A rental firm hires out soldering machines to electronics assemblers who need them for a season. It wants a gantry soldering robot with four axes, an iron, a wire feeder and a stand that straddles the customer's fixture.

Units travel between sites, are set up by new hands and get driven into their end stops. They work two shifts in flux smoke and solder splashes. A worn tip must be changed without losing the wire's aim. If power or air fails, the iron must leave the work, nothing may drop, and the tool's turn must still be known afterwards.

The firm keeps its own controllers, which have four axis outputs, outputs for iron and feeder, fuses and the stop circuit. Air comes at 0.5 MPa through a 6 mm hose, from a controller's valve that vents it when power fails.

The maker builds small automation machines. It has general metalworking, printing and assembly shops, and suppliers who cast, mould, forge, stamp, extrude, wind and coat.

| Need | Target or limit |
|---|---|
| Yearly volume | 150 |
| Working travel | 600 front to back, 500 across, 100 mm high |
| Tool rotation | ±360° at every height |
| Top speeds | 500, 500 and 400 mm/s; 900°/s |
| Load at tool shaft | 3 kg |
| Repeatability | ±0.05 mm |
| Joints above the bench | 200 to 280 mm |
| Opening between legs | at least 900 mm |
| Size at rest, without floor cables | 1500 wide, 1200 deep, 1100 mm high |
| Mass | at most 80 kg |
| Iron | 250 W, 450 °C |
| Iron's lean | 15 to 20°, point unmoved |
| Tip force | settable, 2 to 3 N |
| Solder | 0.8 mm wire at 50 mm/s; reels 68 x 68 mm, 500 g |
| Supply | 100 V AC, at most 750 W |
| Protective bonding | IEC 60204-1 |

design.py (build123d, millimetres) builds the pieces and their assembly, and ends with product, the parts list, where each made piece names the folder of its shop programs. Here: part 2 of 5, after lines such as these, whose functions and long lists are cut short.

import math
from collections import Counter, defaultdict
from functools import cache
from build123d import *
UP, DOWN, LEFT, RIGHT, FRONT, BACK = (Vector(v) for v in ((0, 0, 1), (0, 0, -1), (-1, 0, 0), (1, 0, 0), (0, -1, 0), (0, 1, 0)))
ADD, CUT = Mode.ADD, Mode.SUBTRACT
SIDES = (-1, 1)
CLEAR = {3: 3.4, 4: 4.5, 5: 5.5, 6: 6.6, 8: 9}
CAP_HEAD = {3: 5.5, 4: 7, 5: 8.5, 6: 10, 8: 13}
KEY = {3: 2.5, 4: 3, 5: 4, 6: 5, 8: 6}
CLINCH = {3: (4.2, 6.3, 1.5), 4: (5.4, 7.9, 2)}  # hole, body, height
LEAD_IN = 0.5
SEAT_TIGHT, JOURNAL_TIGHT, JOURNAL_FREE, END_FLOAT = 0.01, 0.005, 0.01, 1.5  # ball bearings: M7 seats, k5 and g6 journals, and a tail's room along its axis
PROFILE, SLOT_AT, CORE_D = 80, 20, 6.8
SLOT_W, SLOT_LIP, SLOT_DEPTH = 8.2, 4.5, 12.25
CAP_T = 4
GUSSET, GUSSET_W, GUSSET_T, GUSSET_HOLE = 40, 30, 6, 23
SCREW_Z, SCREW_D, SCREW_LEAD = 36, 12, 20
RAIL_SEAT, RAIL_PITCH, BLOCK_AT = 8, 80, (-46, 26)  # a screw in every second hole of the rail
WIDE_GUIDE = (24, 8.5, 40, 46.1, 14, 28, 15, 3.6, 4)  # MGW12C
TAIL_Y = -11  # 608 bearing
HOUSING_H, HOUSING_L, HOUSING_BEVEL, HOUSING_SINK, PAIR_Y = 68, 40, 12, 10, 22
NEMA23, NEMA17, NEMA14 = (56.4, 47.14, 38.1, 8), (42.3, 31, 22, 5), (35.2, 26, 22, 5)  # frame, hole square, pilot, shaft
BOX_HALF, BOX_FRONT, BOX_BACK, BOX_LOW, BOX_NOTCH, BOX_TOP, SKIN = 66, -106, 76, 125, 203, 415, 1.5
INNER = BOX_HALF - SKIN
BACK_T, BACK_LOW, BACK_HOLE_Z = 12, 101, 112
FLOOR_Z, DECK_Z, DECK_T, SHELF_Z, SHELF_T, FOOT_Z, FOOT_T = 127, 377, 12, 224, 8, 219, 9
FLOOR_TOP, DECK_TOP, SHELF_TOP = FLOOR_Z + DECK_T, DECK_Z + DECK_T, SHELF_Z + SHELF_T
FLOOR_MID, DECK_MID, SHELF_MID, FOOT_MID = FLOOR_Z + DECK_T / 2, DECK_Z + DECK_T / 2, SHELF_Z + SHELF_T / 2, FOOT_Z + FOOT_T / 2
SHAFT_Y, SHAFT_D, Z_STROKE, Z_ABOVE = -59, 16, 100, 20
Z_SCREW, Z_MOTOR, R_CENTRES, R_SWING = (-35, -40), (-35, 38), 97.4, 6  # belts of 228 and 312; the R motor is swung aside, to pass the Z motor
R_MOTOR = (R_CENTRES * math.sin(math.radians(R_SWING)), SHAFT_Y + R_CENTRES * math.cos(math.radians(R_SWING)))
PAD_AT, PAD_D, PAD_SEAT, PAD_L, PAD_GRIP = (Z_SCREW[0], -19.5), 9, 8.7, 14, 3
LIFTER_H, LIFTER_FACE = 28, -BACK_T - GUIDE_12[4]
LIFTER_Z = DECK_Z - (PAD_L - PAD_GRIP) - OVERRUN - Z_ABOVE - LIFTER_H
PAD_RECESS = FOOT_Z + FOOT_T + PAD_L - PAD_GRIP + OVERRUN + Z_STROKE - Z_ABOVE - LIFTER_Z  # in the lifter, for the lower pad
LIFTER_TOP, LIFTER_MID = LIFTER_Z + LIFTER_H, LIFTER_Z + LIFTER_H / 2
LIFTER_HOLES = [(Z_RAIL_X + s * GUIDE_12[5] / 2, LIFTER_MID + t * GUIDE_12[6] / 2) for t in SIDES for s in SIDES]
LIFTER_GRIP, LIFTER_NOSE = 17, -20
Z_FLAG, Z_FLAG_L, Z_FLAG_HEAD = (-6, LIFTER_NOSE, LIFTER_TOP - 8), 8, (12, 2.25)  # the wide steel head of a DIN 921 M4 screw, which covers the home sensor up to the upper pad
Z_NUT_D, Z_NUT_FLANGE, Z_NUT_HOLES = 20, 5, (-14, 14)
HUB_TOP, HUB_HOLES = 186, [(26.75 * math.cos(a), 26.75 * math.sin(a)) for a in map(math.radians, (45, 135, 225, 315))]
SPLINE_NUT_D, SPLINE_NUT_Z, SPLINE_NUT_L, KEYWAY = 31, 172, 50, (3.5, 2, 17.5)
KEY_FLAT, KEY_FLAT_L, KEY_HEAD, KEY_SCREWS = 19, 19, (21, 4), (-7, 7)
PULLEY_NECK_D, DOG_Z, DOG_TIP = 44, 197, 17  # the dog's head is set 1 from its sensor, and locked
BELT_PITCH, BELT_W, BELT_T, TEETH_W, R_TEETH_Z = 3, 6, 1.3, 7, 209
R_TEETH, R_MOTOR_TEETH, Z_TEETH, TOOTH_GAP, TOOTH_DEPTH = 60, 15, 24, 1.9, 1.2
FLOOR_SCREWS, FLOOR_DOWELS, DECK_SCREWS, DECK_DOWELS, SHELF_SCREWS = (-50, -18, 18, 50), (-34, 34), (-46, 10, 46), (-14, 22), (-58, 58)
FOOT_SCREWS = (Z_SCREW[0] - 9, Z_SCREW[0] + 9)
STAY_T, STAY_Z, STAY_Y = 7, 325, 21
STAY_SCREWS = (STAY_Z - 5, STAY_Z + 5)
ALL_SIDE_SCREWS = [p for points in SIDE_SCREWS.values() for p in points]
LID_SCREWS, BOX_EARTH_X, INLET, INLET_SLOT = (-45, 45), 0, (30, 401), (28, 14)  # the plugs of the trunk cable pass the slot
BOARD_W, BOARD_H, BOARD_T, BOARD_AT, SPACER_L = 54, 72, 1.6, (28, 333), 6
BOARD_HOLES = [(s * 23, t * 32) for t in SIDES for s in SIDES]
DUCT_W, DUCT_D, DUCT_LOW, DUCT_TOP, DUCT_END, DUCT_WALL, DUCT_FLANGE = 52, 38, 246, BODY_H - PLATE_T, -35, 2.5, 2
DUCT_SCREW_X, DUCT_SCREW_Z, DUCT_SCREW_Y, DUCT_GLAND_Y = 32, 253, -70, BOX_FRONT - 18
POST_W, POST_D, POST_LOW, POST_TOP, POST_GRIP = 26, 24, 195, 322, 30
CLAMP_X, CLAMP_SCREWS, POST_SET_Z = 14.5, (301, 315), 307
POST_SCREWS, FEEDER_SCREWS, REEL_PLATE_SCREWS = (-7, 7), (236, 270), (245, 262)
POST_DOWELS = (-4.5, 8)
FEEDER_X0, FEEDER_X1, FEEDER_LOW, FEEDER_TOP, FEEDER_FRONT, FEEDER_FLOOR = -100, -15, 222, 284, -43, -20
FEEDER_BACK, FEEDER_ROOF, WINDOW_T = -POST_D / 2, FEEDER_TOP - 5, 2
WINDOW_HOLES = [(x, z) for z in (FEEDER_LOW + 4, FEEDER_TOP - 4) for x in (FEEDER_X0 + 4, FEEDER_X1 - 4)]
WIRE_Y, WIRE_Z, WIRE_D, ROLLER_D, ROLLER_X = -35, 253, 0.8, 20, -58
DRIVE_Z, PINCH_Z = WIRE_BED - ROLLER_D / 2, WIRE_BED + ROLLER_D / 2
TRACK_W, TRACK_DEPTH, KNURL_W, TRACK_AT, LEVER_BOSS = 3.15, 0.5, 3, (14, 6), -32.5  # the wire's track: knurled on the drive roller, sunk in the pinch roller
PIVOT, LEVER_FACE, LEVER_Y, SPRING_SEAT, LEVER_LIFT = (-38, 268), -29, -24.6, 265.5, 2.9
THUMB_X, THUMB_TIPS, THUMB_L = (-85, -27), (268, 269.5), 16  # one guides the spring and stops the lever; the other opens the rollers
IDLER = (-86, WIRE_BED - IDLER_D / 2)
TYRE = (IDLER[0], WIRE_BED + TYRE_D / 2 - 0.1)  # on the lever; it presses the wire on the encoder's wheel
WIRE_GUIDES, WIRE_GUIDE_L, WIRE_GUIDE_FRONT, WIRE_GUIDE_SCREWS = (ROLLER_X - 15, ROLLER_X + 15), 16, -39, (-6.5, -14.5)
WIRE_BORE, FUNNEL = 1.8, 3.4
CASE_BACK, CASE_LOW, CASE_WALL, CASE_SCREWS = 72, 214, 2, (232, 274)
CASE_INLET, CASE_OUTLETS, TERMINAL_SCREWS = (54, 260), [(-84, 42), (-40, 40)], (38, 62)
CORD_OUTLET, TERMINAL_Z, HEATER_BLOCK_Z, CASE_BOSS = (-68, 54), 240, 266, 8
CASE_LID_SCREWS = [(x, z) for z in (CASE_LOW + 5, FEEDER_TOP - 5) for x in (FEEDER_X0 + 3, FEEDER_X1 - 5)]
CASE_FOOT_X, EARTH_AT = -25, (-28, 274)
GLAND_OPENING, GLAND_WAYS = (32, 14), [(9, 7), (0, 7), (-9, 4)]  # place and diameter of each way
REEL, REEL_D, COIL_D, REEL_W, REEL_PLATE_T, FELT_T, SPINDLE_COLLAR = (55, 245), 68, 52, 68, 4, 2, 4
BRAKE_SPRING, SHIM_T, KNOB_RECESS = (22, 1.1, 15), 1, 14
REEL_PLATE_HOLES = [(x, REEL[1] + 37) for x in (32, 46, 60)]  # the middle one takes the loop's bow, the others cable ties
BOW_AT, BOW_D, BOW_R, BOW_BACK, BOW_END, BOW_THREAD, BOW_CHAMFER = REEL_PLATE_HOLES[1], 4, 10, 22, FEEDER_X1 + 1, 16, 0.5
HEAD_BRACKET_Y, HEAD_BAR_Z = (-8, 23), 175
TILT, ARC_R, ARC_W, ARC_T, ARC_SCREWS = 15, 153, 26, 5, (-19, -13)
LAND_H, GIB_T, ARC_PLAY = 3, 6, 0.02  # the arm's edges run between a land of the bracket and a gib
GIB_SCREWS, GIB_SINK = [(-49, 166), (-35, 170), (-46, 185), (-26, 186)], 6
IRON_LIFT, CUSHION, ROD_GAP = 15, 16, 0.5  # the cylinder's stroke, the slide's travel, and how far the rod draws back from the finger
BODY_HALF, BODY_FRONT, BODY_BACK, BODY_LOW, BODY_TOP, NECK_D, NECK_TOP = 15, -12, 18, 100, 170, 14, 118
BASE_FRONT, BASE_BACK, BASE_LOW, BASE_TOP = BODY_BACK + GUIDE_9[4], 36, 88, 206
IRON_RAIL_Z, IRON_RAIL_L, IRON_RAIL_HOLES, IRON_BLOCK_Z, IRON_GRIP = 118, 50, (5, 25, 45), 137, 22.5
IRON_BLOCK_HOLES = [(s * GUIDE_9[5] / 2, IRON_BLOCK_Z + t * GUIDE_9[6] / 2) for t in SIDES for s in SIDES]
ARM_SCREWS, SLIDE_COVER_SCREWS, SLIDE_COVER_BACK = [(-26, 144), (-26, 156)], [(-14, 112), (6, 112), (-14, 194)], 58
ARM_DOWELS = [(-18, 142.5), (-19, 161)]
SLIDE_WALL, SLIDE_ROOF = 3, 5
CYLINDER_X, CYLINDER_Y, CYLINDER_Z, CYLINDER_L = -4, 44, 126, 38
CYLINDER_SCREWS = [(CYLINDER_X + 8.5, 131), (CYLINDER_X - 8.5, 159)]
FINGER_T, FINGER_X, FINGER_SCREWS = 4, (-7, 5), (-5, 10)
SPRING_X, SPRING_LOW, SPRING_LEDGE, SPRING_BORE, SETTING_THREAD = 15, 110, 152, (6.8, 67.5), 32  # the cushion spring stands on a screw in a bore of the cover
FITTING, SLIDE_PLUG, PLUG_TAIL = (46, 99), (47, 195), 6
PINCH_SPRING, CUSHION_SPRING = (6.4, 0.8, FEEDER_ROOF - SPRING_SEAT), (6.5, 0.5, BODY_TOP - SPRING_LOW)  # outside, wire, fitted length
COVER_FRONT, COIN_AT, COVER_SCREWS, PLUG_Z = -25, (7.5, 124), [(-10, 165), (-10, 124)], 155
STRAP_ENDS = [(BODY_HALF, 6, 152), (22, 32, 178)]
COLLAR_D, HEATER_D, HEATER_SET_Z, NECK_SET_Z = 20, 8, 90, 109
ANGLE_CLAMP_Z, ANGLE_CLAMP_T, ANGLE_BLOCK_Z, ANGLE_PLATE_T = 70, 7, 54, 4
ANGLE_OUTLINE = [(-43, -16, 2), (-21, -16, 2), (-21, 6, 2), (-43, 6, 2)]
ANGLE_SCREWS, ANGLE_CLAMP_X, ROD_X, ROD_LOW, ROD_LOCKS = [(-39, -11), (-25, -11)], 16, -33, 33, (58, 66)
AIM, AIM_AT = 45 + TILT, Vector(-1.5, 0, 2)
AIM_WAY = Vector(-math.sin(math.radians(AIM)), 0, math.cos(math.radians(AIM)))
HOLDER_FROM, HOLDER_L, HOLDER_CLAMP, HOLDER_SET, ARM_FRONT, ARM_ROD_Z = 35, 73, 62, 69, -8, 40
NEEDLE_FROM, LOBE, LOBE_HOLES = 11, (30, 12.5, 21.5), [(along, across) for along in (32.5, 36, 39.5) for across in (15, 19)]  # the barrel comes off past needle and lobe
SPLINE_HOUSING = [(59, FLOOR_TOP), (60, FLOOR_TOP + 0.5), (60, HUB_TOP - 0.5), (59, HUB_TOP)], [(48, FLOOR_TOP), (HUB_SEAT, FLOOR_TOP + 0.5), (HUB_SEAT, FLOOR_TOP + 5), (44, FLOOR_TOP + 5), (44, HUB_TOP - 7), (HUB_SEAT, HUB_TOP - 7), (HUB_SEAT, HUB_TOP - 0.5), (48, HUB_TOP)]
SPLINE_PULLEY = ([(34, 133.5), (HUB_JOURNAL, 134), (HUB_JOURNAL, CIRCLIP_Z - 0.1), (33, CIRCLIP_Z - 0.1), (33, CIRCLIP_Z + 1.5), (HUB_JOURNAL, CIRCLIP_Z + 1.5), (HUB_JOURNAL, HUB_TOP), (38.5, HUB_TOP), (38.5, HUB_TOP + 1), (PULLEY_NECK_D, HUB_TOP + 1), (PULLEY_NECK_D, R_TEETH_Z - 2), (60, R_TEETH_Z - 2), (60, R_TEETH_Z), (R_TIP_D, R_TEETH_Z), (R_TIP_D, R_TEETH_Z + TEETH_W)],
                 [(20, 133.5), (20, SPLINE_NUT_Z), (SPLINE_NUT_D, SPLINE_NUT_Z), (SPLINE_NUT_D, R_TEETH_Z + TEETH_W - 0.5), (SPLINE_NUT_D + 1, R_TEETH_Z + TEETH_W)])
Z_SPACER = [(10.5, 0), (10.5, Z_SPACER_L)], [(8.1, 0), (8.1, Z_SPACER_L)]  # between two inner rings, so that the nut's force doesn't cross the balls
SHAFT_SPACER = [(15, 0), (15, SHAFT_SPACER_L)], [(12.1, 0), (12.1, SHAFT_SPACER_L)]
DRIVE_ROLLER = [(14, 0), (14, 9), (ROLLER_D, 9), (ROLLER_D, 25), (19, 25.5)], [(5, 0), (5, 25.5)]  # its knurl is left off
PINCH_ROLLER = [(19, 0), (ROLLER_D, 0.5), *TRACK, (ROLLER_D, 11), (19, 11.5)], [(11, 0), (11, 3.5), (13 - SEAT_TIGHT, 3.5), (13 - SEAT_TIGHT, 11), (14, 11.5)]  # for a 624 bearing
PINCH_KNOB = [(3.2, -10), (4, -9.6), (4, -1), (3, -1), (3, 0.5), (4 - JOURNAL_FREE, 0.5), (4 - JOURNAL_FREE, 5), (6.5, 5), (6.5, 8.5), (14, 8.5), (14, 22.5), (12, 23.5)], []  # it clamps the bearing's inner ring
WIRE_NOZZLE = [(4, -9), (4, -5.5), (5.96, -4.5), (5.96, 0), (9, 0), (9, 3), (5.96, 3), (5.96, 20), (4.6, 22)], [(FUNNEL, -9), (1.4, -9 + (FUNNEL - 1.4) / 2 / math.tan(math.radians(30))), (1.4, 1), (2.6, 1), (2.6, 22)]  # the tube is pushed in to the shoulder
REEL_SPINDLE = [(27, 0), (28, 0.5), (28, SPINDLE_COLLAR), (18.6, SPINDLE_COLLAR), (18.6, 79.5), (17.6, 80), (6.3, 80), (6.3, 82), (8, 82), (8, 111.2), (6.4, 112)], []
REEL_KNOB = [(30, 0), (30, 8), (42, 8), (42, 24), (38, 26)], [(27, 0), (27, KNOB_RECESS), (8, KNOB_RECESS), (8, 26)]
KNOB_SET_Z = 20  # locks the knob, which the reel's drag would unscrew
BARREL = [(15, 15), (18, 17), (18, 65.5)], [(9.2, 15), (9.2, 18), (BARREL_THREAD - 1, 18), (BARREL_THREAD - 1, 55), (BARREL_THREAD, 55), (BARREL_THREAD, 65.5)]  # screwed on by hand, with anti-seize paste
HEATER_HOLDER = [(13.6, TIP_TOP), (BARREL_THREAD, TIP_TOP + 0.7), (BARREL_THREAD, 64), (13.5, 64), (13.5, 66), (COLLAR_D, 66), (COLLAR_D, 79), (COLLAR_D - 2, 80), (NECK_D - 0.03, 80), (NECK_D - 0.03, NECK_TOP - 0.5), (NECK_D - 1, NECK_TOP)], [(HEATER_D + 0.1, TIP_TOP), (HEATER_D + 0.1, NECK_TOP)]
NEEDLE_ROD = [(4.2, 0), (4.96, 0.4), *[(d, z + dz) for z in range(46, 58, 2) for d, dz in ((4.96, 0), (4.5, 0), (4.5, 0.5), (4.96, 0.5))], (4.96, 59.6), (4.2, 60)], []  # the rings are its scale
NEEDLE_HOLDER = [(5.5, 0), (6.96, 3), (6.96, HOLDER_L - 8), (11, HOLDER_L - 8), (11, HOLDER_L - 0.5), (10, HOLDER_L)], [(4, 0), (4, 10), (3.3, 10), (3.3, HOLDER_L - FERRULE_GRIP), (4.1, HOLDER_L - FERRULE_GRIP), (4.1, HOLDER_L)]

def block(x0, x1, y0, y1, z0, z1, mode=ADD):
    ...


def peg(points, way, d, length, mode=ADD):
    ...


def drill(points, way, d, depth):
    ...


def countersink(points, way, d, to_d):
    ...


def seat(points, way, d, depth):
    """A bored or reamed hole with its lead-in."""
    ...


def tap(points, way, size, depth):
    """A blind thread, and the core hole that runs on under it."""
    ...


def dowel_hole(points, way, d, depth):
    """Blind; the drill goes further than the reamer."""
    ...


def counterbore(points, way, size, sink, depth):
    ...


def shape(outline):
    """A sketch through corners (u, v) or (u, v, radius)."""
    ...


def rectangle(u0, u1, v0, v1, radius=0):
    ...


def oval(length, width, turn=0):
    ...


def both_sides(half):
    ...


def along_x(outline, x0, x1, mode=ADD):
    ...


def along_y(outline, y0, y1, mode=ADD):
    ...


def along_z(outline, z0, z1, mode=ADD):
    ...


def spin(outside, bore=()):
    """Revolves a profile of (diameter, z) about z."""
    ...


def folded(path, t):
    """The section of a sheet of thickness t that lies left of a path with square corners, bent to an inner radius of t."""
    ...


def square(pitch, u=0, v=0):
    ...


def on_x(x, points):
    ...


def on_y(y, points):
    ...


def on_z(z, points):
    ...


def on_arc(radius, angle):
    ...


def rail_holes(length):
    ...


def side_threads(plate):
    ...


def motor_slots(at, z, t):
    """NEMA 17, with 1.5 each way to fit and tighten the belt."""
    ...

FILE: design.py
def make_floor_plate():
    front = BOX_FRONT + SKIN
    with BuildPart() as plate:
        along_z(both_sides([(INNER, front, 3), (INNER, -BACK_T)]), FLOOR_Z, FLOOR_TOP)
        seat([(0, SHAFT_Y, FLOOR_TOP)], DOWN, 47, 2)  # the lower 6807 is the housing's pilot
        drill([(0, SHAFT_Y, FLOOR_TOP)], DOWN, 44, 7)
        drill([(0, SHAFT_Y, FLOOR_TOP)], DOWN, 24, 10)
        drill([(0, SHAFT_Y, FLOOR_TOP)], DOWN, 18, DECK_T)
        counterbore([(x, SHAFT_Y + y, FLOOR_Z) for x, y in HUB_HOLES], UP, 3, 3, DECK_T)
        tap([(x, -BACK_T, FLOOR_MID) for x in FLOOR_SCREWS], FRONT, 5, 12)
        dowel_hole([(x, -BACK_T, FLOOR_MID) for x in FLOOR_DOWELS], FRONT, 5, 10)
        side_threads("floor")
    return plate.part


def make_spline_housing():
    with BuildPart() as housing:
        spin(*SPLINE_HOUSING)
        tap(on_z(FLOOR_TOP, HUB_HOLES), UP, 3, 8.5)
    return housing.part


def pulley_teeth(teeth, z):
    """Grooves for a 3M belt."""
    root = (teeth * BELT_PITCH / math.pi - 0.76) / 2 - TOOTH_DEPTH
    with BuildSketch(Plane.XY.offset(z), mode=Mode.PRIVATE) as grooves:
        with PolarLocations(root + 2, teeth):
            SlotOverall(4, TOOTH_GAP)
    extrude(grooves.sketch, TEETH_W, dir=UP, mode=CUT)


def make_spline_pulley():
    wide, _, long = KEYWAY
    with BuildPart() as pulley:
        spin(*SPLINE_PULLEY)
        pulley_teeth(R_TEETH, R_TEETH_Z)
        drill([(0, PULLEY_NECK_D / 2, DOG_Z)], FRONT, 4, 8)
        block(-PULLEY_NECK_D / 2, PULLEY_NECK_D / 2, -PULLEY_NECK_D / 2, -KEY_FLAT, DOG_Z - KEY_FLAT_L / 2, DOG_Z + KEY_FLAT_L / 2, CUT)
        along_y(Pos(0, DOG_Z) * oval(long, wide, 90), -KEY_FLAT, 0, CUT)
        drill([(x, -KEY_FLAT, DOG_Z) for x in KEY_SCREWS], BACK, 3, 8)
    return pulley.part


def make_spline_key():
    """Its stem passes the pulley's wall and fills the keyway of the ball spline's nut, which it holds both ways and endwise."""
    (wide, deep, long), (head_w, head_t) = KEYWAY, KEY_HEAD
    with BuildPart() as key:
        along_y(rectangle(-head_w / 2, head_w / 2, -long / 2, long / 2, 2), -KEY_FLAT - head_t, -KEY_FLAT)
        along_y(oval(long - 0.04, wide - 0.01, 90), -KEY_FLAT, deep - SPLINE_NUT_D / 2 - 0.2)
        drill([(x, -KEY_FLAT, 0) for x in KEY_SCREWS], FRONT, CLEAR[3], head_t)
    return key.part


def make_z_spacer():
    return turned(Z_SPACER)


def make_shaft_spacer():
    return turned(SHAFT_SPACER)


def make_lifter():
    (x, y), face = Z_SCREW, LIFTER_FACE
    with BuildPart() as lifter:
        nose = [(10, face, 8), (2, LIFTER_NOSE, 3), (-14, LIFTER_NOSE, 8), (-22, -14, 3)]  # passes the home sensor
        along_z([(-55, -14, 3), (-55, -55, 6), (-18, -55, 8), (-18, -77, 12), (17, -77, 12), (17, -48, 8), (48, -48, 3), (48, face, 1), *nose], LIFTER_Z, LIFTER_TOP)
        seat([(0, SHAFT_Y, LIFTER_TOP)], DOWN, 21 - SEAT_TIGHT, LIFTER_H)
        countersink([(0, SHAFT_Y, LIFTER_Z)], UP, 21 - SEAT_TIGHT + 2 * LEAD_IN, 21 - SEAT_TIGHT)
        seat([(x, y, LIFTER_TOP)], DOWN, Z_NUT_D, LIFTER_H)
        tap([(x + dx, y, LIFTER_TOP) for dx in Z_NUT_HOLES], DOWN, 3, 8.5)
        along_z(rectangle(PAD_AT[0] - 7.5, PAD_AT[0] + 7.5, PAD_AT[1] - 7, 0, 5.2), LIFTER_Z, LIFTER_Z + PAD_RECESS, CUT)
        tap([Z_FLAG], FRONT, 4, Z_FLAG_L + 1.5)
        counterbore(on_y(SHAFT_Y, LIFTER_HOLES), BACK, 3, face - SHAFT_Y - LIFTER_GRIP, face - SHAFT_Y)
    return lifter.part


def make_screw_foot():
    x, y = Z_SCREW
    with BuildPart() as foot:
        along_z([(x - 15, -BACK_T), (x - 15, y - 14, 8), (x + 15, y - 14, 8), (x + 15, -BACK_T)], FOOT_Z, FOOT_Z + FOOT_T)
        seat([(x, y, FOOT_Z + FOOT_T)], DOWN, 19 - SEAT_TIGHT, 6)
        drill([(x, y, FOOT_Z + FOOT_T)], DOWN, 14, 7)
        drill([(*PAD_AT, FOOT_Z + FOOT_T)], DOWN, PAD_SEAT, PAD_GRIP)
        tap([(at, -BACK_T, FOOT_MID) for at in FOOT_SCREWS], FRONT, 4, 11)
    return foot.part


def make_top_plate():
    with BuildPart() as plate:
        along_z([(-INNER, -58, 3), (-12, -58, 6), (-12, -22, 8), (INNER, -22, 3), (INNER, BOX_BACK - SKIN), (-INNER, BOX_BACK - SKIN)], DECK_Z, DECK_TOP)
        along_z(rectangle(4, 50, 10, 58, 8), DECK_Z, DECK_TOP, CUT)  # the trunk cable passes
        seat([(*Z_SCREW, DECK_TOP)], DOWN, 16 - SEAT_TIGHT, DECK_T)
        countersink([(*Z_SCREW, DECK_Z)], UP, 16 - SEAT_TIGHT + 2 * LEAD_IN, 16 - SEAT_TIGHT)
        motor_slots(Z_MOTOR, DECK_Z, DECK_T)
        block(Z_MOTOR[0] - 3.5, Z_MOTOR[0] + 3.5, Z_MOTOR[1], BOX_BACK, DECK_Z, DECK_TOP, CUT)  # the motor's shaft comes out backward
        drill([(*PAD_AT, DECK_Z)], UP, PAD_SEAT, PAD_GRIP)
        counterbore([(x, -BACK_T / 2, DECK_TOP) for x in DECK_SCREWS], DOWN, 4, 4.2, DECK_T)
        seat([(x, -BACK_T / 2, DECK_Z) for x in DECK_DOWELS], UP, 5, DECK_T)
        tap([(x, BOX_BACK - SKIN, DECK_MID) for x in (*LID_SCREWS, BOX_EARTH_X)], FRONT, 4, 9)
        side_threads("deck")
    return plate.part


def make_motor_plate():
    with BuildPart() as plate:
        block(-INNER, INNER, 0, BOX_BACK - SKIN, SHELF_Z, SHELF_TOP)
        motor_slots(R_MOTOR, SHELF_Z, SHELF_T)
        tap([(x, 0, SHELF_MID) for x in SHELF_SCREWS], BACK, 4, 11)
        tap([(x, BOX_BACK - SKIN, SHELF_MID) for x in LID_SCREWS], FRONT, 4, 10.5)
        side_threads("shelf")
    return plate.part


def make_cover_stay():
    with BuildPart() as stay:
        along_x([(0, -9), (STAY_Y + 6, -9, 4), (STAY_Y + 6, 9, 4), (0, 9)], -STAY_T / 2, STAY_T / 2)
        tap([(0, 0, z - STAY_Z) for z in STAY_SCREWS], BACK, 3, 9.5)
        drill([(-STAY_T / 2, STAY_Y, 0)], RIGHT, 3, STAY_T)
    return stay.part


def make_junction_board():
    with BuildPart() as board:
        along_z(rectangle(-BOARD_W / 2, BOARD_W / 2, -BOARD_H / 2, BOARD_H / 2), 0, BOARD_T)
        drill(on_z(0, BOARD_HOLES), UP, 3.2, BOARD_T)
    return board.part


def make_box_cover():
    """Front and left side."""
    with BuildPart() as cover:
        along_z(folded([(-BOX_HALF, BOX_BACK), (-BOX_HALF, BOX_FRONT), (INNER - 0.2, BOX_FRONT)], SKIN), BOX_LOW, BOX_TOP)
        block(-BOX_HALF, 0, -0.5, BOX_BACK, BOX_LOW, BOX_NOTCH, CUT)
        drill(on_x(-BOX_HALF, ALL_SIDE_SCREWS), RIGHT, CLEAR[3], SKIN)
        drill([(s * DUCT_SCREW_X, BOX_FRONT, DUCT_SCREW_Z) for s in SIDES], BACK, CLINCH[3][0], SKIN)
    return cover.part


def make_box_side():
    with BuildPart() as side:
        along_x([(BOX_FRONT, BOX_LOW, 1), (-0.5, BOX_LOW, 1), (-0.5, BOX_NOTCH, 1), (BOX_BACK, BOX_NOTCH, 1), (BOX_BACK, BOX_TOP, 1), (BOX_FRONT, BOX_TOP, 1)], INNER, BOX_HALF)
        drill(on_x(BOX_HALF, ALL_SIDE_SCREWS), LEFT, CLEAR[3], SKIN)
    return side.part


def make_box_lid():
    """Top, back and the underside of the overhang."""
    half = INNER - 0.3
    with BuildPart() as lid:
        along_x(folded([(2, BOX_NOTCH), (BOX_BACK, BOX_NOTCH), (BOX_BACK, BOX_TOP), (BOX_FRONT + SKIN + 0.3, BOX_TOP)], SKIN), -half, half)
        along_z(rectangle(-half, half, BOX_FRONT + SKIN + 0.3, BOX_BACK + 10, 2), BOX_NOTCH, BOX_TOP, Mode.INTERSECT)
        drill([(x, BOX_BACK, z) for z in (SHELF_MID, DECK_MID) for x in LID_SCREWS], FRONT, CLEAR[4], SKIN)
        drill([(BOX_EARTH_X, BOX_BACK, DECK_MID)], FRONT, CLEAR[4], SKIN)
        along_y(Pos(*INLET) * oval(*INLET_SLOT), BOX_BACK - SKIN, BOX_BACK, CUT)
        drill([(s * DUCT_SCREW_X, DUCT_SCREW_Y, BOX_TOP) for s in SIDES], DOWN, CLINCH[3][0], SKIN)
    return lid.part


def gland_outline(grow):
    """The opening for a cable gland, along x."""
    long, wide = (size / 2 + grow for size in GLAND_OPENING)
    return shape(rectangle(-long, long, -wide, wide, 5 + grow))


def duct_body(wall):
    """The duct's outside, or with wall the room in it: up the box's front, over a sloping shoulder and back along its top."""
    front, low, top, half = BOX_FRONT - DUCT_D + wall, DUCT_LOW + min(wall, CASE_WALL), DUCT_TOP - wall, DUCT_W / 2 - wall
    with BuildPart(mode=Mode.PRIVATE) as hood:
        along_x([(front, low), (DUCT_END + wall, low), (DUCT_END + wall, top), (front + 72 - wall * 0.8, top, 40 - wall), (front, top - 33 + wall * 0.35, 18 - wall)], -half, half)
        fillet([e for e in hood.edges() if abs(abs(e.center().X) - half) < 0.01 and e.center().Z > low + 1 and e.center().Y < DUCT_END - 1], 15 - wall)
    return hood.part


def make_duct():
    half = DUCT_SCREW_X + 6
    with BuildPart() as duct:
        add(duct_body(0))
        along_x([(BOX_FRONT - DUCT_FLANGE, DUCT_LOW), (DUCT_END, DUCT_LOW), (DUCT_END, BOX_TOP + DUCT_FLANGE), (BOX_FRONT - DUCT_FLANGE, BOX_TOP + DUCT_FLANGE, DUCT_FLANGE)], -half, half)
        add(duct_body(DUCT_WALL), mode=CUT)
        block(-half, half, BOX_FRONT, 0, BOX_LOW, BOX_TOP, CUT)
        along_z(Pos(0, DUCT_GLAND_Y) * gland_outline(0), DUCT_LOW, DUCT_LOW + CASE_WALL, CUT)
        drill([(s * DUCT_SCREW_X, BOX_FRONT, DUCT_SCREW_Z) for s in SIDES], FRONT, CLEAR[3], DUCT_FLANGE)
        drill([(s * DUCT_SCREW_X, DUCT_SCREW_Y, BOX_TOP) for s in SIDES], UP, CLEAR[3], DUCT_FLANGE)
    return duct.part


# ---------------------------------------------------------------- Head and feeder

def make_head_post():
    half, neck = POST_W / 2, POST_TOP - POST_GRIP
    with BuildPart() as post:
        along_y([(-half, POST_LOW), (half, POST_LOW), (half, neck + 1, 5.5), (half + 7, neck + 1, 1), (half + 7, POST_TOP, 1), (-half, POST_TOP, 1)], -POST_D / 2, POST_D / 2)
        seat([(0, 0, POST_TOP)], DOWN, SHAFT_D, POST_GRIP)
        along_x(rectangle(-1.7, 1.7, neck - 2, POST_TOP + 3, 1.6), SHAFT_D / 2 - 1, half + 7, CUT)
        drill([(CLAMP_X, 0, z) for z in CLAMP_SCREWS], FRONT, CLEAR[4], POST_D / 2)
        drill([(CLAMP_X, 0, z) for z in CLAMP_SCREWS], BACK, 4, POST_D / 2)
        drill([(0, 0, POST_SET_Z)], BACK, 4, POST_D / 2)
        tap([(0, -POST_D / 2, z) for z in FEEDER_SCREWS], BACK, 4, 10)
        tap([(0, POST_D / 2, z) for z in REEL_PLATE_SCREWS], FRONT, 4, 10)
        tap([(x, 0, POST_LOW) for x in POST_SCREWS], UP, 4, 12)
        seat([(0, y, POST_LOW) for y in POST_DOWELS], UP, 3, 7.5)
    return post.part


def make_feeder_body():
    with BuildPart() as body:
        along_y(rectangle(FEEDER_X0, FEEDER_X1, FEEDER_LOW, FEEDER_TOP, 1.5), FEEDER_FRONT, FEEDER_BACK)
        low, high = FEEDER_SCREWS[0] - 6, FEEDER_SCREWS[1] + 6
        along_y([(FEEDER_X1 - 2, low - 6), (FEEDER_X1, low - 6), (FEEDER_X1, low, 5.5), (POST_W / 2, low, 3), (POST_W / 2, high, 3), (FEEDER_X1, high, 5.5), (FEEDER_X1, high + 6), (FEEDER_X1 - 2, high + 6)], FEEDER_FLOOR, FEEDER_BACK)
        along_y(rectangle(FEEDER_X0 + 4, FEEDER_X1 - 4, FEEDER_LOW + 3.5, FEEDER_ROOF, 8.5), FEEDER_FRONT, FEEDER_FLOOR, CUT)
        wall = FEEDER_BACK - FEEDER_FLOOR
        drill([(ROLLER_X, FEEDER_FLOOR, DRIVE_Z)], BACK, NEMA14[2], wall)  # NEMA 14 pilot
        drill(on_y(FEEDER_FLOOR, square(NEMA14[1], ROLLER_X, DRIVE_Z)), BACK, CLEAR[3], wall)
        countersink(on_y(FEEDER_FLOOR, square(NEMA14[1], ROLLER_X, DRIVE_Z)), BACK, 6.72, CLEAR[3])
        seat(on_y(FEEDER_BACK, [IDLER]), FRONT, 13, wall)
        drill([(FEEDER_X0, FEEDER_BACK - 4, IDLER[1])], RIGHT, 3, IDLER[0] - FEEDER_X0)
        drill(on_y(FEEDER_FLOOR, [PIVOT]), BACK, 4, wall)
        drill([(0, FEEDER_FLOOR, z) for z in FEEDER_SCREWS], BACK, CLEAR[4], wall)
        tap(on_y(FEEDER_FRONT, WINDOW_HOLES), BACK, 3, 7.5)
        drill([(FEEDER_X0, WIRE_Y, WIRE_Z)], RIGHT, 6, 4)
        drill([(FEEDER_X1, WIRE_Y, WIRE_Z)], LEFT, 6, 4)
        drill([(x, LEVER_Y, FEEDER_TOP) for x in THUMB_X], DOWN, 4, 7)
        drill([(ROLLER_X, FEEDER_FLOOR - 5.5, FEEDER_LOW)], UP, 4.5, 4)  # for the roller's key
        tap([(FEEDER_X0, FEEDER_BACK - 4, z) for z in CASE_SCREWS], RIGHT, 3, 7.5)
        tap([(CASE_FOOT_X, FEEDER_BACK - 4, FEEDER_LOW)], UP, 3, 7.5)
        drill(on_y(FEEDER_FLOOR, [EARTH_AT, *[(x, WIRE_Z + z) for x in WIRE_GUIDES for z in WIRE_GUIDE_SCREWS]]), BACK, 3, wall)
    return body.part


def make_feeder_window():
    with BuildPart() as window:
        with BuildSketch(Plane.XZ.offset(-FEEDER_FRONT)):
            add(shape(rectangle(FEEDER_X0, FEEDER_X1, FEEDER_LOW, FEEDER_TOP, 1.5)))
            with Locations((ROLLER_X, WIRE_Z + 1.5)):
                SlotCenterToCenter(ROLLER_D + 3, ROLLER_D + 2.5, 90, mode=CUT)
            with Locations(IDLER):
                Circle(5.5, mode=CUT)
            with Locations(*WINDOW_HOLES):
                Circle(CLEAR[3] / 2, mode=CUT)
        extrude(amount=WINDOW_T)
    return window.part


def make_wire_guide():
    """Reaches into the nips on both sides; its origin lies at the wire's height, and the wire comes from +x."""
    half = WIRE_GUIDE_L / 2
    with BuildPart() as guide:
        along_y(both_sides([(4.3, -18.5, 1), (4.3, -6, 3.2), (half, -2.1), (half, 2.1), (4.3, 3.5, 1)]), WIRE_GUIDE_FRONT, FEEDER_FLOOR)
        drill([(half, WIRE_Y, 0)], LEFT, WIRE_BORE, WIRE_GUIDE_L)
        countersink([(half, WIRE_Y, 0)], LEFT, FUNNEL, WIRE_BORE)
        drill([(0, WIRE_GUIDE_FRONT, z) for z in WIRE_GUIDE_SCREWS], BACK, CLEAR[3], FEEDER_FLOOR - WIRE_GUIDE_FRONT)
    return guide.part


def make_pinch_lever():
    tail = [(-90, 267, 1), (-90, 254, 2.5), (-82.5, 254, 2.5), (-82, 260, 3.2)]
    with BuildPart() as lever:
        along_y([*tail, (-68, 260, 6), (-64, 257.5, 3), (-50, 257.5, 6), (-42, 262, 6), (-24, 262, 2), (-24, 269, 2), (-31, 269, 4), (-35, 273.5, 3), (-43, 273.5, 5), (-66, 267, 6)], LEVER_FACE + 0.1, FEEDER_FLOOR - 0.1)
        for at, boss, thread in (((ROLLER_X, PINCH_Z), 6.5, 4), (TYRE, 5.4, 3)):  # each bears on an inner ring
            peg(on_y(LEVER_BOSS, [at]), BACK, boss, 4)
            drill(on_y(LEVER_BOSS, [at]), BACK, thread, FEEDER_FLOOR - LEVER_BOSS)
        drill(on_y(LEVER_FACE, [PIVOT]), BACK, 5, 9)
        drill([(THUMB_X[0], LEVER_Y, SPRING_SEAT)], UP, 6.8, 2)
    return lever.part


def turned(profile):
    with BuildPart() as piece:
        spin(*profile)
    return piece.part


def spring(outside, wire, length):
    return turned(([(outside, 0), (outside, length)], [(outside - 2 * wire, 0), (outside - 2 * wire, length)]))


def make_pinch_spring():
    return spring(*PINCH_SPRING)


def make_cushion_spring():
    return spring(*CUSHION_SPRING)


def make_brake_spring():
    return spring(*BRAKE_SPRING)


def make_drive_roller():
    with BuildPart() as roller:
        spin(*DRIVE_ROLLER)
        drill([(0, 0, 4.5)], FRONT, 3, 7)
    return roller.part


def make_pinch_roller():
    return turned(PINCH_ROLLER)

def make_pinch_knob():
    return turned(PINCH_KNOB)


def make_wire_nozzle():
    return turned(WIRE_NOZZLE)


def make_feeder_case():
    left, wall, back = FEEDER_X0 - CASE_WALL, CASE_WALL, CASE_BACK - CASE_WALL
    with BuildPart() as case:
        along_y(rectangle(left, FEEDER_X1, CASE_LOW, FEEDER_TOP, 2), FEEDER_BACK, back)
        along_y(rectangle(FEEDER_X0, FEEDER_X1 - wall, CASE_LOW + wall, FEEDER_TOP - wall, 1), FEEDER_BACK + wall, back, CUT)
        block(FEEDER_X0, FEEDER_X1 - wall, FEEDER_BACK, FEEDER_BACK + wall, FEEDER_LOW, FEEDER_TOP - wall, CUT)
        block(left, FEEDER_X0, FEEDER_FLOOR - 1, FEEDER_BACK, FEEDER_LOW, FEEDER_TOP - wall)
        drill([(left, FEEDER_BACK - 4, at) for at in CASE_SCREWS], RIGHT, CLEAR[3], wall)
        block(CASE_FOOT_X - 9, CASE_FOOT_X + 7, FEEDER_FLOOR - 1, FEEDER_BACK, FEEDER_LOW - wall, FEEDER_LOW)
        drill([(CASE_FOOT_X, FEEDER_BACK - 4, FEEDER_LOW)], DOWN, CLEAR[3], wall)
        for x, z in CASE_LID_SCREWS:
            along_y(rectangle(x - CASE_BOSS / 2, x + CASE_BOSS / 2, z - CASE_BOSS / 2, z + CASE_BOSS / 2, 1), back - CASE_BOSS, back)
        drill(on_y(back, CASE_LID_SCREWS), FRONT, 4, CASE_BOSS)  # for heat-set inserts
        along_x(Location(CASE_INLET, 90) * gland_outline(0), left, FEEDER_X0, CUT)
        drill(on_z(CASE_LOW, CASE_OUTLETS), UP, 7, wall)
        drill(on_z(CASE_LOW, [CORD_OUTLET]), UP, 12.3, wall)
        drill([(FEEDER_X1, y, z) for y in TERMINAL_SCREWS for z in (TERMINAL_Z, HEATER_BLOCK_Z)], LEFT, CLEAR[3], wall)
    return case.part


def make_case_lid():
    """The terminals are wired and reached from here."""
    with BuildPart() as lid:
        along_y(rectangle(FEEDER_X0 - CASE_WALL, FEEDER_X1, CASE_LOW, FEEDER_TOP, 2), CASE_BACK - CASE_WALL, CASE_BACK)
        drill(on_y(CASE_BACK, CASE_LID_SCREWS), FRONT, CLEAR[3], CASE_WALL)
    return lid.part


def make_reel_plate():
    x, z = REEL
    with BuildPart() as plate:
        along_y([(-POST_W / 2, z - 12, 3), (x + 18, z - 18, 12), (x + 18, z + 44, 6), (22, z + 44, 6), (POST_W / 2, z + 30, 4), (-POST_W / 2, z + 30, 3)], POST_D / 2, POST_D / 2 + REEL_PLATE_T)
        drill([(0, POST_D / 2, at) for at in REEL_PLATE_SCREWS], BACK, CLEAR[4], REEL_PLATE_T)
        drill(on_y(POST_D / 2, [REEL]), BACK, CLEAR[5], REEL_PLATE_T)
        drill(on_y(POST_D / 2, REEL_PLATE_HOLES), BACK, CLEAR[BOW_D], REEL_PLATE_T)
    return plate.part


def make_loop_bow():
    """Bridges the gap between reel and feeder: as R winds the cable loop up, it rides over the bow to the post, clear of the solder wire."""
    x, z = BOW_AT
    with BuildPart() as bow:
        with BuildLine() as path:
            FilletPolyline((x, BOW_BACK, z), (x, FEEDER_FRONT, z), (BOW_END, FEEDER_FRONT, z), radius=BOW_R)
        with BuildSketch(Plane((x, BOW_BACK, z), z_dir=FRONT)):
            Circle(BOW_D / 2)
        sweep(path=path.wire())
        chamfer(bow.faces().filter_by(GeomType.PLANE).edges(), BOW_CHAMFER)
    return bow.part


def make_reel_spindle():
    with BuildPart() as spindle:
        spin(*REEL_SPINDLE)
        tap([(0, 0, 0)], UP, 5, 12)
    return spindle.part


def make_reel_knob():
    with BuildPart() as knob:
        spin(*REEL_KNOB)
        drill([(0, 0, KNOB_SET_Z)], FRONT, 4, 22)
    return knob.part


def arc_band(inner, outer):
    """A ring about the iron's point."""
    with BuildSketch(mode=Mode.PRIVATE) as band:
        Circle(outer)
        Circle(inner, mode=CUT)
    return band.sketch


def make_head_bracket():
    front, back = HEAD_BRACKET_Y
    with BuildPart() as bracket:
        along_y([(25, POST_LOW, 1), (-62, POST_LOW, 10), (-60, 140, 30), (-50, 122, 4), (-31, 122, 4), (-22, HEAD_BAR_Z, 8), (25, HEAD_BAR_Z, 1)], front, back + LAND_H)
        along_y(arc_band(ARC_R - ARC_W / 2 - ARC_PLAY, 2 * ARC_R), back, back + LAND_H, CUT)
        counterbore([(x, 0, HEAD_BAR_Z) for x in POST_SCREWS], UP, 4, 5, POST_LOW - HEAD_BAR_Z)
        seat([(0, y, POST_LOW) for y in POST_DOWELS], DOWN, 3, 7.5)
        tap(on_y(back, [on_arc(ARC_R, a) for a in ARC_SCREWS]), FRONT, 4, 13)
        counterbore(on_y(front, GIB_SCREWS), BACK, 4, GIB_SINK, back - front)
        drill([(-41, front, 128)], BACK, 5.5, back + LAND_H - front)
    return bracket.part


def make_arc_gib():
    """Is pushed against the arm's outer edge while its screws are tightened."""
    back = HEAD_BRACKET_Y[1]
    with BuildPart() as gib:
        along_y([(-57, 150), (-57, 191, 4), (-20.5, 191, 3), (-26, 150)], back, back + GIB_T)
        along_y(arc_band(ARC_R + ARC_W / 2, 2 * ARC_R), back, back + GIB_T, Mode.INTERSECT)
        drill(on_y(back, GIB_SCREWS), BACK, 4, GIB_T)
    return gib.part


def make_tilt_arm():
    """An arc about the iron's point, guided by its edges, so that the point stays where it is when the lean is changed."""
    face = HEAD_BRACKET_Y[1]
    with BuildPart() as arm:
        with BuildSketch(Plane.XZ.offset(-face)) as sketch:
            add(arc_band(ARC_R - ARC_W / 2, ARC_R + ARC_W / 2))
            add(shape([(0, 0), on_arc(2 * ARC_R, 10), on_arc(2 * ARC_R, -29)]), mode=Mode.INTERSECT)
            fillet(sketch.vertices(), 3)
            SlotArc(Edge.make_circle(ARC_R, start_angle=102, end_angle=116), CLEAR[4], mode=CUT)  # leans from 14 to 22 degrees
        extrude(amount=-ARC_T)
        drill([spot(LEAN, *p) for p in on_y(face, ARM_SCREWS)], BACK, CLEAR[4], ARC_T)
        seat([spot(LEAN, *p) for p in on_y(face + ARC_T, ARM_DOWELS)], FRONT, 3, ARC_T)
    return arm.part


# ---------------------------------------------------------------- Iron

def make_slide_base():
    t = BASE_BACK - BASE_FRONT
    with BuildPart() as base:
        along_y([(-20, BASE_LOW, 2), (22, BASE_LOW, 2), (22, BASE_TOP, 2), (-20, BASE_TOP, 2), (-20, 172, 6), (-33, 168, 3), (-33, 138, 3), (-20, 134, 6)], BASE_FRONT, BASE_BACK)
        along_y(rectangle(FINGER_X[0] - 3.5, FINGER_X[1] + 3.5, BODY_TOP, BODY_TOP + FINGER_T + CUSHION, 3.2), BASE_FRONT, BASE_BACK, CUT)  # its ends stop the finger
        drill(on_y(BASE_FRONT, [(0, IRON_RAIL_Z + z) for z in IRON_RAIL_HOLES] + CYLINDER_SCREWS + SLIDE_COVER_SCREWS), BACK, 3, t)
        drill(on_y(BASE_FRONT, ARM_SCREWS), BACK, 4, t)
        seat(on_y(BASE_FRONT, ARM_DOWELS), BACK, 3, t)
        tap(STRAP_ENDS[1:], LEFT, 3, 7.5)
    return base.part


def make_slide_cover():
    back, (_, lower), (boss_x, _), (_, upper) = SLIDE_COVER_BACK, *SLIDE_COVER_SCREWS
    left, right, low, high, r = -20 + SLIDE_WALL, 22 - SLIDE_WALL, BASE_LOW + SLIDE_WALL, BASE_TOP - SLIDE_ROOF, 3.2
    pillar = [(boss_x - 4.5, low), (boss_x - 4.5, lower + 4.5), (SPRING_X - 6, lower + 4.5), (SPRING_X - 6, SPRING_LEDGE), (right, SPRING_LEDGE), (right, high)]
    bosses = [(left + 7.5, high), (left + 7.5, upper - 4.5), (left, upper - 4.5), (left, lower + 4.5), (left + 7.5, lower + 4.5), (left + 7.5, lower - 4.5), (left, lower - 4.5), (left, low)]
    with BuildPart() as cover:
        along_y(rectangle(-20, 22, BASE_LOW, BASE_TOP, 2), BASE_BACK, back)
        along_y([(x, z, 1 if (x, z) == pillar[3] else r) for x, z in pillar + bosses], BASE_BACK, back - 2, CUT)
        counterbore(on_y(back, SLIDE_COVER_SCREWS), FRONT, 3, 3, back - BASE_BACK)
        drill([(SPRING_X, CYLINDER_Y, BASE_LOW)], UP, *SPRING_BORE)
        drill([(SPRING_X, CYLINDER_Y, BASE_LOW)], UP, 8, SETTING_THREAD)
        drill(on_x(-20, [FITTING]), RIGHT, 8, SLIDE_WALL)  # M8 x 0.75
        drill(on_x(22, [SLIDE_PLUG]), LEFT, 8, SLIDE_WALL + r)
    return cover.part


def make_lift_finger():
    """Lies loose over the cylinder's rod, and on the cushion spring."""
    (left, right), front, tail = FINGER_X, BODY_FRONT + 2, SPRING_X + 3.6
    with BuildPart() as finger:
        along_z([(left, front, 3), (right, front, 3), (right, CYLINDER_Y - 5, 2), (tail, CYLINDER_Y - 5, 2), (tail, CYLINDER_Y + 5, 2), (left, CYLINDER_Y + 5, 2)], BODY_TOP, BODY_TOP + FINGER_T)
        drill([(0, y, BODY_TOP) for y in FINGER_SCREWS], UP, CLEAR[3], FINGER_T)
        drill([(SPRING_X, CYLINDER_Y, BODY_TOP)], UP, 4, FINGER_T)  # for the screw that centres the spring
    return finger.part


def make_iron_body():
    depth = BODY_BACK - BODY_FRONT
    with BuildPart() as body:
        along_y(rectangle(-BODY_HALF, BODY_HALF, BODY_LOW, BODY_TOP, 1.5), BODY_FRONT, BODY_BACK)
        seat([(0, 0, BODY_LOW)], UP, NECK_D, NECK_TOP - BODY_LOW)
        along_y(rectangle(-3.3, 3.3, NECK_TOP - 6, PLUG_Z + 4, 3.2), BODY_FRONT, 3, CUT)  # the heater's leads
        counterbore(on_y(BODY_FRONT, IRON_BLOCK_HOLES), BACK, 3, depth - IRON_GRIP, depth)
        tap(on_y(BODY_FRONT, [COIN_AT]), BACK, 4, 9)
        tap(on_y(BODY_FRONT, COVER_SCREWS), BACK, 3, 8.5)
        tap(STRAP_ENDS[:1], LEFT, 3, 7.5)
        tap([(0, y, BODY_TOP) for y in FINGER_SCREWS], DOWN, 3, 7.5)
        drill([(0, 0, NECK_SET_Z)], LEFT, 4, BODY_HALF)
    return body.part


def make_iron_cover():
    with BuildPart() as cover:
        along_x([(BODY_FRONT, BODY_LOW + 2), (BODY_FRONT - 5, BODY_LOW + 2), (COVER_FRONT, BODY_LOW + 16), (COVER_FRONT, BODY_TOP, 2), (BODY_FRONT, BODY_TOP)], -BODY_HALF, BODY_HALF)
        along_y(rectangle(-11, 11, 132, 161, 3.2), COVER_FRONT + 4, BODY_FRONT, CUT)
        along_y(rectangle(-12, 12, BODY_LOW + 3.5, BODY_LOW + 18, 3.2), BODY_FRONT - 2.5, BODY_FRONT, CUT)
        for x in (-9, -3, 3, 9):  # vents
            along_y(rectangle(x - 1.65, x + 1.65, BODY_LOW + 5, BODY_LOW + 15, 1.6), COVER_FRONT, BODY_FRONT, CUT)
        drill([(0, COVER_FRONT, PLUG_Z)], BACK, 10, 4)  # M10 x 0.75
        drill(on_y(COVER_FRONT, [COIN_AT]), BACK, CLEAR[4], BODY_FRONT - COVER_FRONT)
        drill(on_y(COVER_FRONT, COVER_SCREWS), BACK, CLEAR[3], BODY_FRONT - COVER_FRONT)
    return cover.part


def make_heater_holder():
    with BuildPart() as holder:
        spin(*HEATER_HOLDER)
        drill([(0, 0, HEATER_SET_Z)], FRONT, 3, NECK_D / 2)
    return holder.part


def make_barrel():
    return turned(BARREL)


def make_angle_clamp():
    low, mid = ANGLE_CLAMP_Z, ANGLE_CLAMP_Z + ANGLE_CLAMP_T / 2
    with BuildPart() as clamp:
        along_z([(-43, -16, 2), (8, -16, 6), (12, -7, 2.2), (20, -7, 1), (20, 7, 1), (12, 7, 2.2), (7, 14, 6), (-10, 14, 6), (-20, 6, 6), (-43, 6, 2)], low, low + ANGLE_CLAMP_T)
        drill([(0, 0, low)], UP, COLLAR_D, ANGLE_CLAMP_T)
        block(0, 20, -1.2, 1.2, low, low + ANGLE_CLAMP_T, CUT)
        drill([(ROD_X, 0, low)], UP, 5.2, ANGLE_CLAMP_T)
        drill(on_z(low, ANGLE_SCREWS), UP, 3, ANGLE_CLAMP_T)
        drill([(ANGLE_CLAMP_X, 0, mid)], FRONT, CLEAR[3], 7)
        drill([(ANGLE_CLAMP_X, 0, mid)], BACK, 3, 7)
    return clamp.part


def make_angle_block():
    with BuildPart() as angle:
        along_z(ANGLE_OUTLINE, ANGLE_BLOCK_Z, ANGLE_CLAMP_Z)
        seat([(ROD_X, 0, ANGLE_CLAMP_Z)], DOWN, 5, ANGLE_CLAMP_Z - ANGLE_BLOCK_Z)
        drill(on_z(ANGLE_CLAMP_Z, ANGLE_SCREWS), DOWN, CLEAR[3], ANGLE_CLAMP_Z - ANGLE_BLOCK_Z)
        drill([(ROD_X, 0, z) for z in ROD_LOCKS], FRONT, 3, 16)
    return angle.part


def make_angle_plate():
    with BuildPart() as plate:
        along_z([(-47, -17, 3), (-19, -17, 3), (-19, 7, 3), (-47, 7, 3)], ANGLE_BLOCK_Z - ANGLE_PLATE_T, ANGLE_BLOCK_Z)
        drill([(ROD_X, 0, ANGLE_BLOCK_Z)], DOWN, 5.5, ANGLE_PLATE_T)
        drill(on_z(ANGLE_BLOCK_Z, ANGLE_SCREWS), DOWN, CLEAR[3], ANGLE_PLATE_T)
    return plate.part


def make_needle_rod():
    return turned(NEEDLE_ROD)


def on_aim(along, across=0):
    """A point of the needle's plane: so far from the iron's point along the wire, and so far above it."""
    p = AIM_AT + AIM_WAY * along + BACK.cross(AIM_WAY) * across
    return p.X, p.Z


def make_needle_arm():
    low, high, (end, under, over) = HOLDER_CLAMP - 7, HOLDER_CLAMP + 7, LOBE
    lobe = [(ROD_X + 1, ARM_ROD_Z - 6, 2.2), (*on_aim(end, under), 1), (*on_aim(end, over), 1), (ROD_X + 6, ARM_ROD_Z + 1.5, 2.2)]
    with BuildPart() as arm:
        along_y([*lobe, (ROD_X + 6, ARM_ROD_Z + 6, 2), (-52, ARM_ROD_Z + 6, 4), (*on_aim(high, 7.5), 1), (*on_aim(high, -7), 2), (*on_aim(low, -7), 2), (-46.5, ARM_ROD_Z - 6, 2.2)], ARM_FRONT, 6)
        drill([(ROD_X, 0, ARM_ROD_Z + 6)], DOWN, 5, 14)
        drill([AIM_AT + AIM_WAY * (high + 1)], -AIM_WAY, 7, 18)
        drill(on_y(0, [(ROD_X, ARM_ROD_Z), on_aim(HOLDER_CLAMP)]), FRONT, 3, -ARM_FRONT)
        drill(on_y(ARM_FRONT, [on_aim(*at) for at in LOBE_HOLES]), BACK, 2, 6 - ARM_FRONT)
    return arm.part


def make_needle_holder():
    with BuildPart() as holder:
        spin(*NEEDLE_HOLDER)
        drill([(0, 0, HOLDER_SET)], FRONT, 3, 6)
    return holder.part


# ---------------------------------------------------------------- Bought parts

# Set screws, and screws in pieces that turn, are fitted with medium thread locker
SCREWS = {
    "Leg bolt": ("ISO7380", 8, 25), "Bracket screw": ("ISO4762", 8, 16), "Plate screw": ("ISO10642", 6, 16), "Slot screw": ("ISO4762", 6, 12),
    "Flange screw": ("ISO4762", 5, 40), "Rail screw": ("ISO4762", 4, 10), "Block screw": ("ISO4762", 3, 25), "Nut screw": ("ISO4762", 4, 16),
    "End screw": ("ISO4762", 5, 20), "Housing screw": ("ISO4762", 5, 40), "Cap screw": ("ISO4762", 3, 12), "Motor screw": ("ISO4762", 5, 16),
    "Strip screw": ("ISO7380", 3, 8), "Slider cap screw": ("ISO4762", 3, 10), "Sensor screw": ("ISO7380", 3, 8),
    "Saddle screw": ("ISO4762", 6, 20), "Beam screw": ("ISO4762", 6, 20), "Tray screw": ("ISO4762", 6, 8), "Chain screw": ("ISO7380", 4, 8),
    "Table screw": ("ISO4762", 6, 16), "Floor screw": ("ISO4762", 5, 16), "Chassis screw": ("ISO4762", 4, 16), "Hub screw": ("ISO4762", 3, 16),
    "Dog screw": ("ISO4762", 4, 20), "Key screw": ("ISO7380", 3, 8), "Bond screw": ("ISO7380", 4, 12), "Z rail screw": ("ISO4762", 3, 8), "Lifter screw": ("ISO4762", 3, 20), "Z nut screw": ("ISO7380", 3, 12),
    "Z motor screw": ("ISO4762", 3, 16), "R motor screw": ("ISO4762", 3, 12), "Pulley screw": ("ISO4026", 3, 4), "Stay screw": ("ISO4762", 3, 20),
    "Board screw": ("ISO4762", 3, 12), "Cover screw": ("ISO7380", 3, 6), "Lid screw": ("ISO7380", 4, 10),
    "Clamp screw": ("ISO4762", 4, 20), "Shaft set screw": ("ISO4026", 4, 5), "Feeder screw": ("ISO4762", 4, 16), "Head screw": ("ISO4762", 4, 12),
    "Post screw": ("ISO4762", 4, 25), "Spindle screw": ("ISO4762", 5, 14), "Feed motor screw": ("ISO10642", 3, 12), "Roller screw": ("ISO4026", 3, 4),
    "Encoder screw": ("ISO4026", 3, 6), "Earth screw": ("ISO4762", 3, 8), "Knob screw": ("ISO4026", 4, 12), "Window screw": ("ISO7380", 3, 8), "Arc screw": ("ISO4762", 4, 16), "Iron rail screw": ("ISO4762", 3, 10), "Iron screw": ("ISO4762", 3, 25),
    "Cylinder screw": ("ISO4762", 3, 20), "Finger screw": ("ISO4762", 3, 10), "Spring screw": ("ISO4026", 4, 10), "Iron cover screw": ("ISO7380", 3, 20), "Neck screw": ("ISO4026", 4, 8),
    "Heater screw": ("ISO4026", 3, 3), "Collar screw": ("ISO4762", 3, 12), "Rod screw": ("ISO4762", 3, 16), "Needle screw": ("ISO4762", 3, 6),
    "Guide screw": ("ISO4762", 3, 25), "Tyre screw": ("ISO7380", 3, 12), "Gib screw": ("ISO4762", 4, 30),
}


@cache
def standard_screw(kind, d, length):
    shank = [(0.78 * d, -length), (d, -length + 0.11 * d)]
    head, key, top = {
        "ISO4762": ([(d, 0), (CAP_HEAD[d], 0), (CAP_HEAD[d], 0.9 * d), (0.9 * CAP_HEAD[d], d)], KEY[d], d),
        "ISO7380": ([(d, 0), (1.9 * d, 0), (1.9 * d, 0.1 * d), (1.55 * d, 0.36 * d), (0.9 * d, 0.55 * d)], 0.63 * d, 0.55 * d),
        "ISO10642": ([(d, -0.62 * d), (2.24 * d, 0)], 0.66 * d, 0),
        "ISO4026": ([(d, 0)], d / 2, 0)}[kind]
    with BuildPart() as piece:
        spin(shank + head)
        with BuildSketch(Plane.XY.offset(top)):
            RegularPolygon(key / 2, 6, major_radius=False)
        extrude(amount=-0.4 * d, mode=CUT)
    return piece.part


def screw(name):
    return standard_screw(*SCREWS[name])


@cache
def ring(bore, outside, length):
    return turned(([(outside, 0), (outside, length)], [(bore, 0), (bore, length)]))


@cache
def pin(d, length):
    return turned(([(0.8 * d, 0), (d, 0.1 * d), (d, length - 0.1 * d), (0.8 * d, length)], []))


def race(bore, outside):
    return bore + 0.35 * (outside - bore)


@cache
def inner_ring(bore, outside, width):
    return ring(bore, race(bore, outside), width)


@cache
def outer_ring(bore, outside, width, flange=0):
    """With its shields, which lie below the faces; a flange stands at z = 0."""
    small, large = race(bore, outside) + 0.2, outside - 0.2 * (outside - bore)
    rim = [(outside + 2, 0), (outside + 2, flange), (outside, flange)] if flange else [(outside, 0)]
    return turned((rim + [(outside, width)], [(large, 0), (large, 0.3), (small, 0.3), (small, width - 0.3), (large, width - 0.3), (large, width)]))


@cache
def thin_nut(d, flats, height):
    with BuildPart() as nut:
        with BuildSketch():
            RegularPolygon(flats / 2, 6, major_radius=False)
            Circle(d / 2, mode=CUT)
        extrude(amount=height)
        revolve(Plane.XZ * shape([(0, 0), (flats / 2, 0), (0.6 * flats, 0.07 * flats), (0.6 * flats, height - 0.07 * flats), (flats / 2, height), (0, height)]), Axis.Z, mode=Mode.INTERSECT)
    return nut.part


@cache
def clinch_nut(size):
    # Pressed in, it is held by the sheet that flows into its undercut and knurl
    hole, body, height = CLINCH[size]
    return turned(([(hole, -0.9), (hole, 0), (body, 0), (body, height)], [(size, -0.9), (size, height)]))


@cache
def slot_nut(size):
    """Its origin lies in the profile's face; the slot runs along x."""
    with BuildPart() as nut:
        along_x(both_sides([(3.9, -3), (3.9, -SLOT_LIP), (6.8, -SLOT_LIP), (6.8, -10.9), (5.5, -SLOT_DEPTH + 0.1)]), -10, 10)
        drill([(0, 0, 0)], DOWN, size, SLOT_DEPTH)
    return nut.part


def make_corner_bracket():
    web = [(0, 0), (GUSSET, 0), (GUSSET, -GUSSET_T), (17, -17, 40), (GUSSET_T, -GUSSET), (0, -GUSSET)]
    with BuildPart() as bracket:
        along_y(web, -GUSSET_W / 2, GUSSET_W / 2)
        block(GUSSET_T, GUSSET, -GUSSET_W / 2 + 3, GUSSET_W / 2 - 3, -GUSSET, -GUSSET_T, CUT)
        drill([(GUSSET_HOLE, 0, 0)], DOWN, CLEAR[8], GUSSET_T)
        drill([(0, 0, -GUSSET_HOLE)], RIGHT, CLEAR[8], GUSSET_T)
    return bracket.part


def make_beam_cap():
    with BuildPart() as cap:
        along_z(rectangle(-PROFILE / 2, PROFILE / 2, -PROFILE / 2, PROFILE / 2, 3), 0, CAP_T)
        chamfer(cap.faces().sort_by(Axis.Z)[-1].edges(), 1)
        peg(on_z(0, square(2 * SLOT_AT)), DOWN, CORE_D + 0.08, 8)  # crush ribs take up the core's scatter
    return cap.part


@cache
def guide_rail(guide, length, holes, size):
    """Along y from 0, standing on z = 0."""
    w, h = guide[:2]
    with BuildPart() as rail:
        along_y(both_sides([(w / 2, 0), (w / 2, h - 3.5), (w / 2 - 1, h - 2.5), (w / 2, h - 1.5), (w / 2, h)]), 0, length)
        counterbore([(0, y, h) for y in holes], DOWN, size, h - guide[8], h)
    return rail.part


def wide_rail(length):
    first, *_, last = rail_holes(length)
    return guide_rail(WIDE_GUIDE, length - 6, tuple(y - 3 for y in range(round(first), round(last) + 1, RAIL_PITCH // 2)), 4)


@cache
def guide_block(guide):
    rail_w, rail_h, w, length, top, across, along, deep, _ = guide
    side = rail_w / 2 + 0.03
    with BuildPart() as carriage:
        along_y(both_sides([(side, rail_h + 0.1), (side, rail_h - 1.5), (side - 1, rail_h - 2.5), (side, rail_h - 3.5), (side, 0.25 * top), (w / 2, 0.25 * top), (w / 2, top)]), -length / 2, length / 2)
        drill([(s * across / 2, t * along / 2, top) for t in SIDES for s in SIDES], DOWN, 3, deep)
    return carriage.part


def ball_screw(length, bracket):
    """12 x 20, along z from the channel's far end, with its ends machined for a 608, in which it floats, two 7000 and the coupling."""
    tail, pair, end = 8 - JOURNAL_FREE, length + PAIR_Y, length + HOUSING_L + bracket - 23
    return turned(([(7, TAIL_Y), (tail, TAIL_Y + 0.5), (tail, TAIL_Y + 7 + END_FLOAT), (SCREW_D, TAIL_Y + 7 + END_FLOAT), (SCREW_D, pair), (10, pair), (10, pair + 24), (8, pair + 24), (8, end - 0.5), (7, end)], []))


def ball_nut(screw_d, d, length, flange_d, flange_w, flange_t, holes, hole_d):
    """The flange stands on z = 0, the body hangs below."""
    with BuildPart() as nut:
        spin([(d - 1, -length), (d - 0.02, -length + 0.5), (d - 0.02, 0), (flange_d, 0), (flange_d, flange_t)], [(screw_d + 0.06, -length), (screw_d + 0.06, flange_t)])
        block(-flange_d, flange_d, -flange_w / 2, flange_w / 2, -length, flange_t, Mode.INTERSECT)
        drill(on_z(0, holes), UP, hole_d, flange_t)
    return nut.part
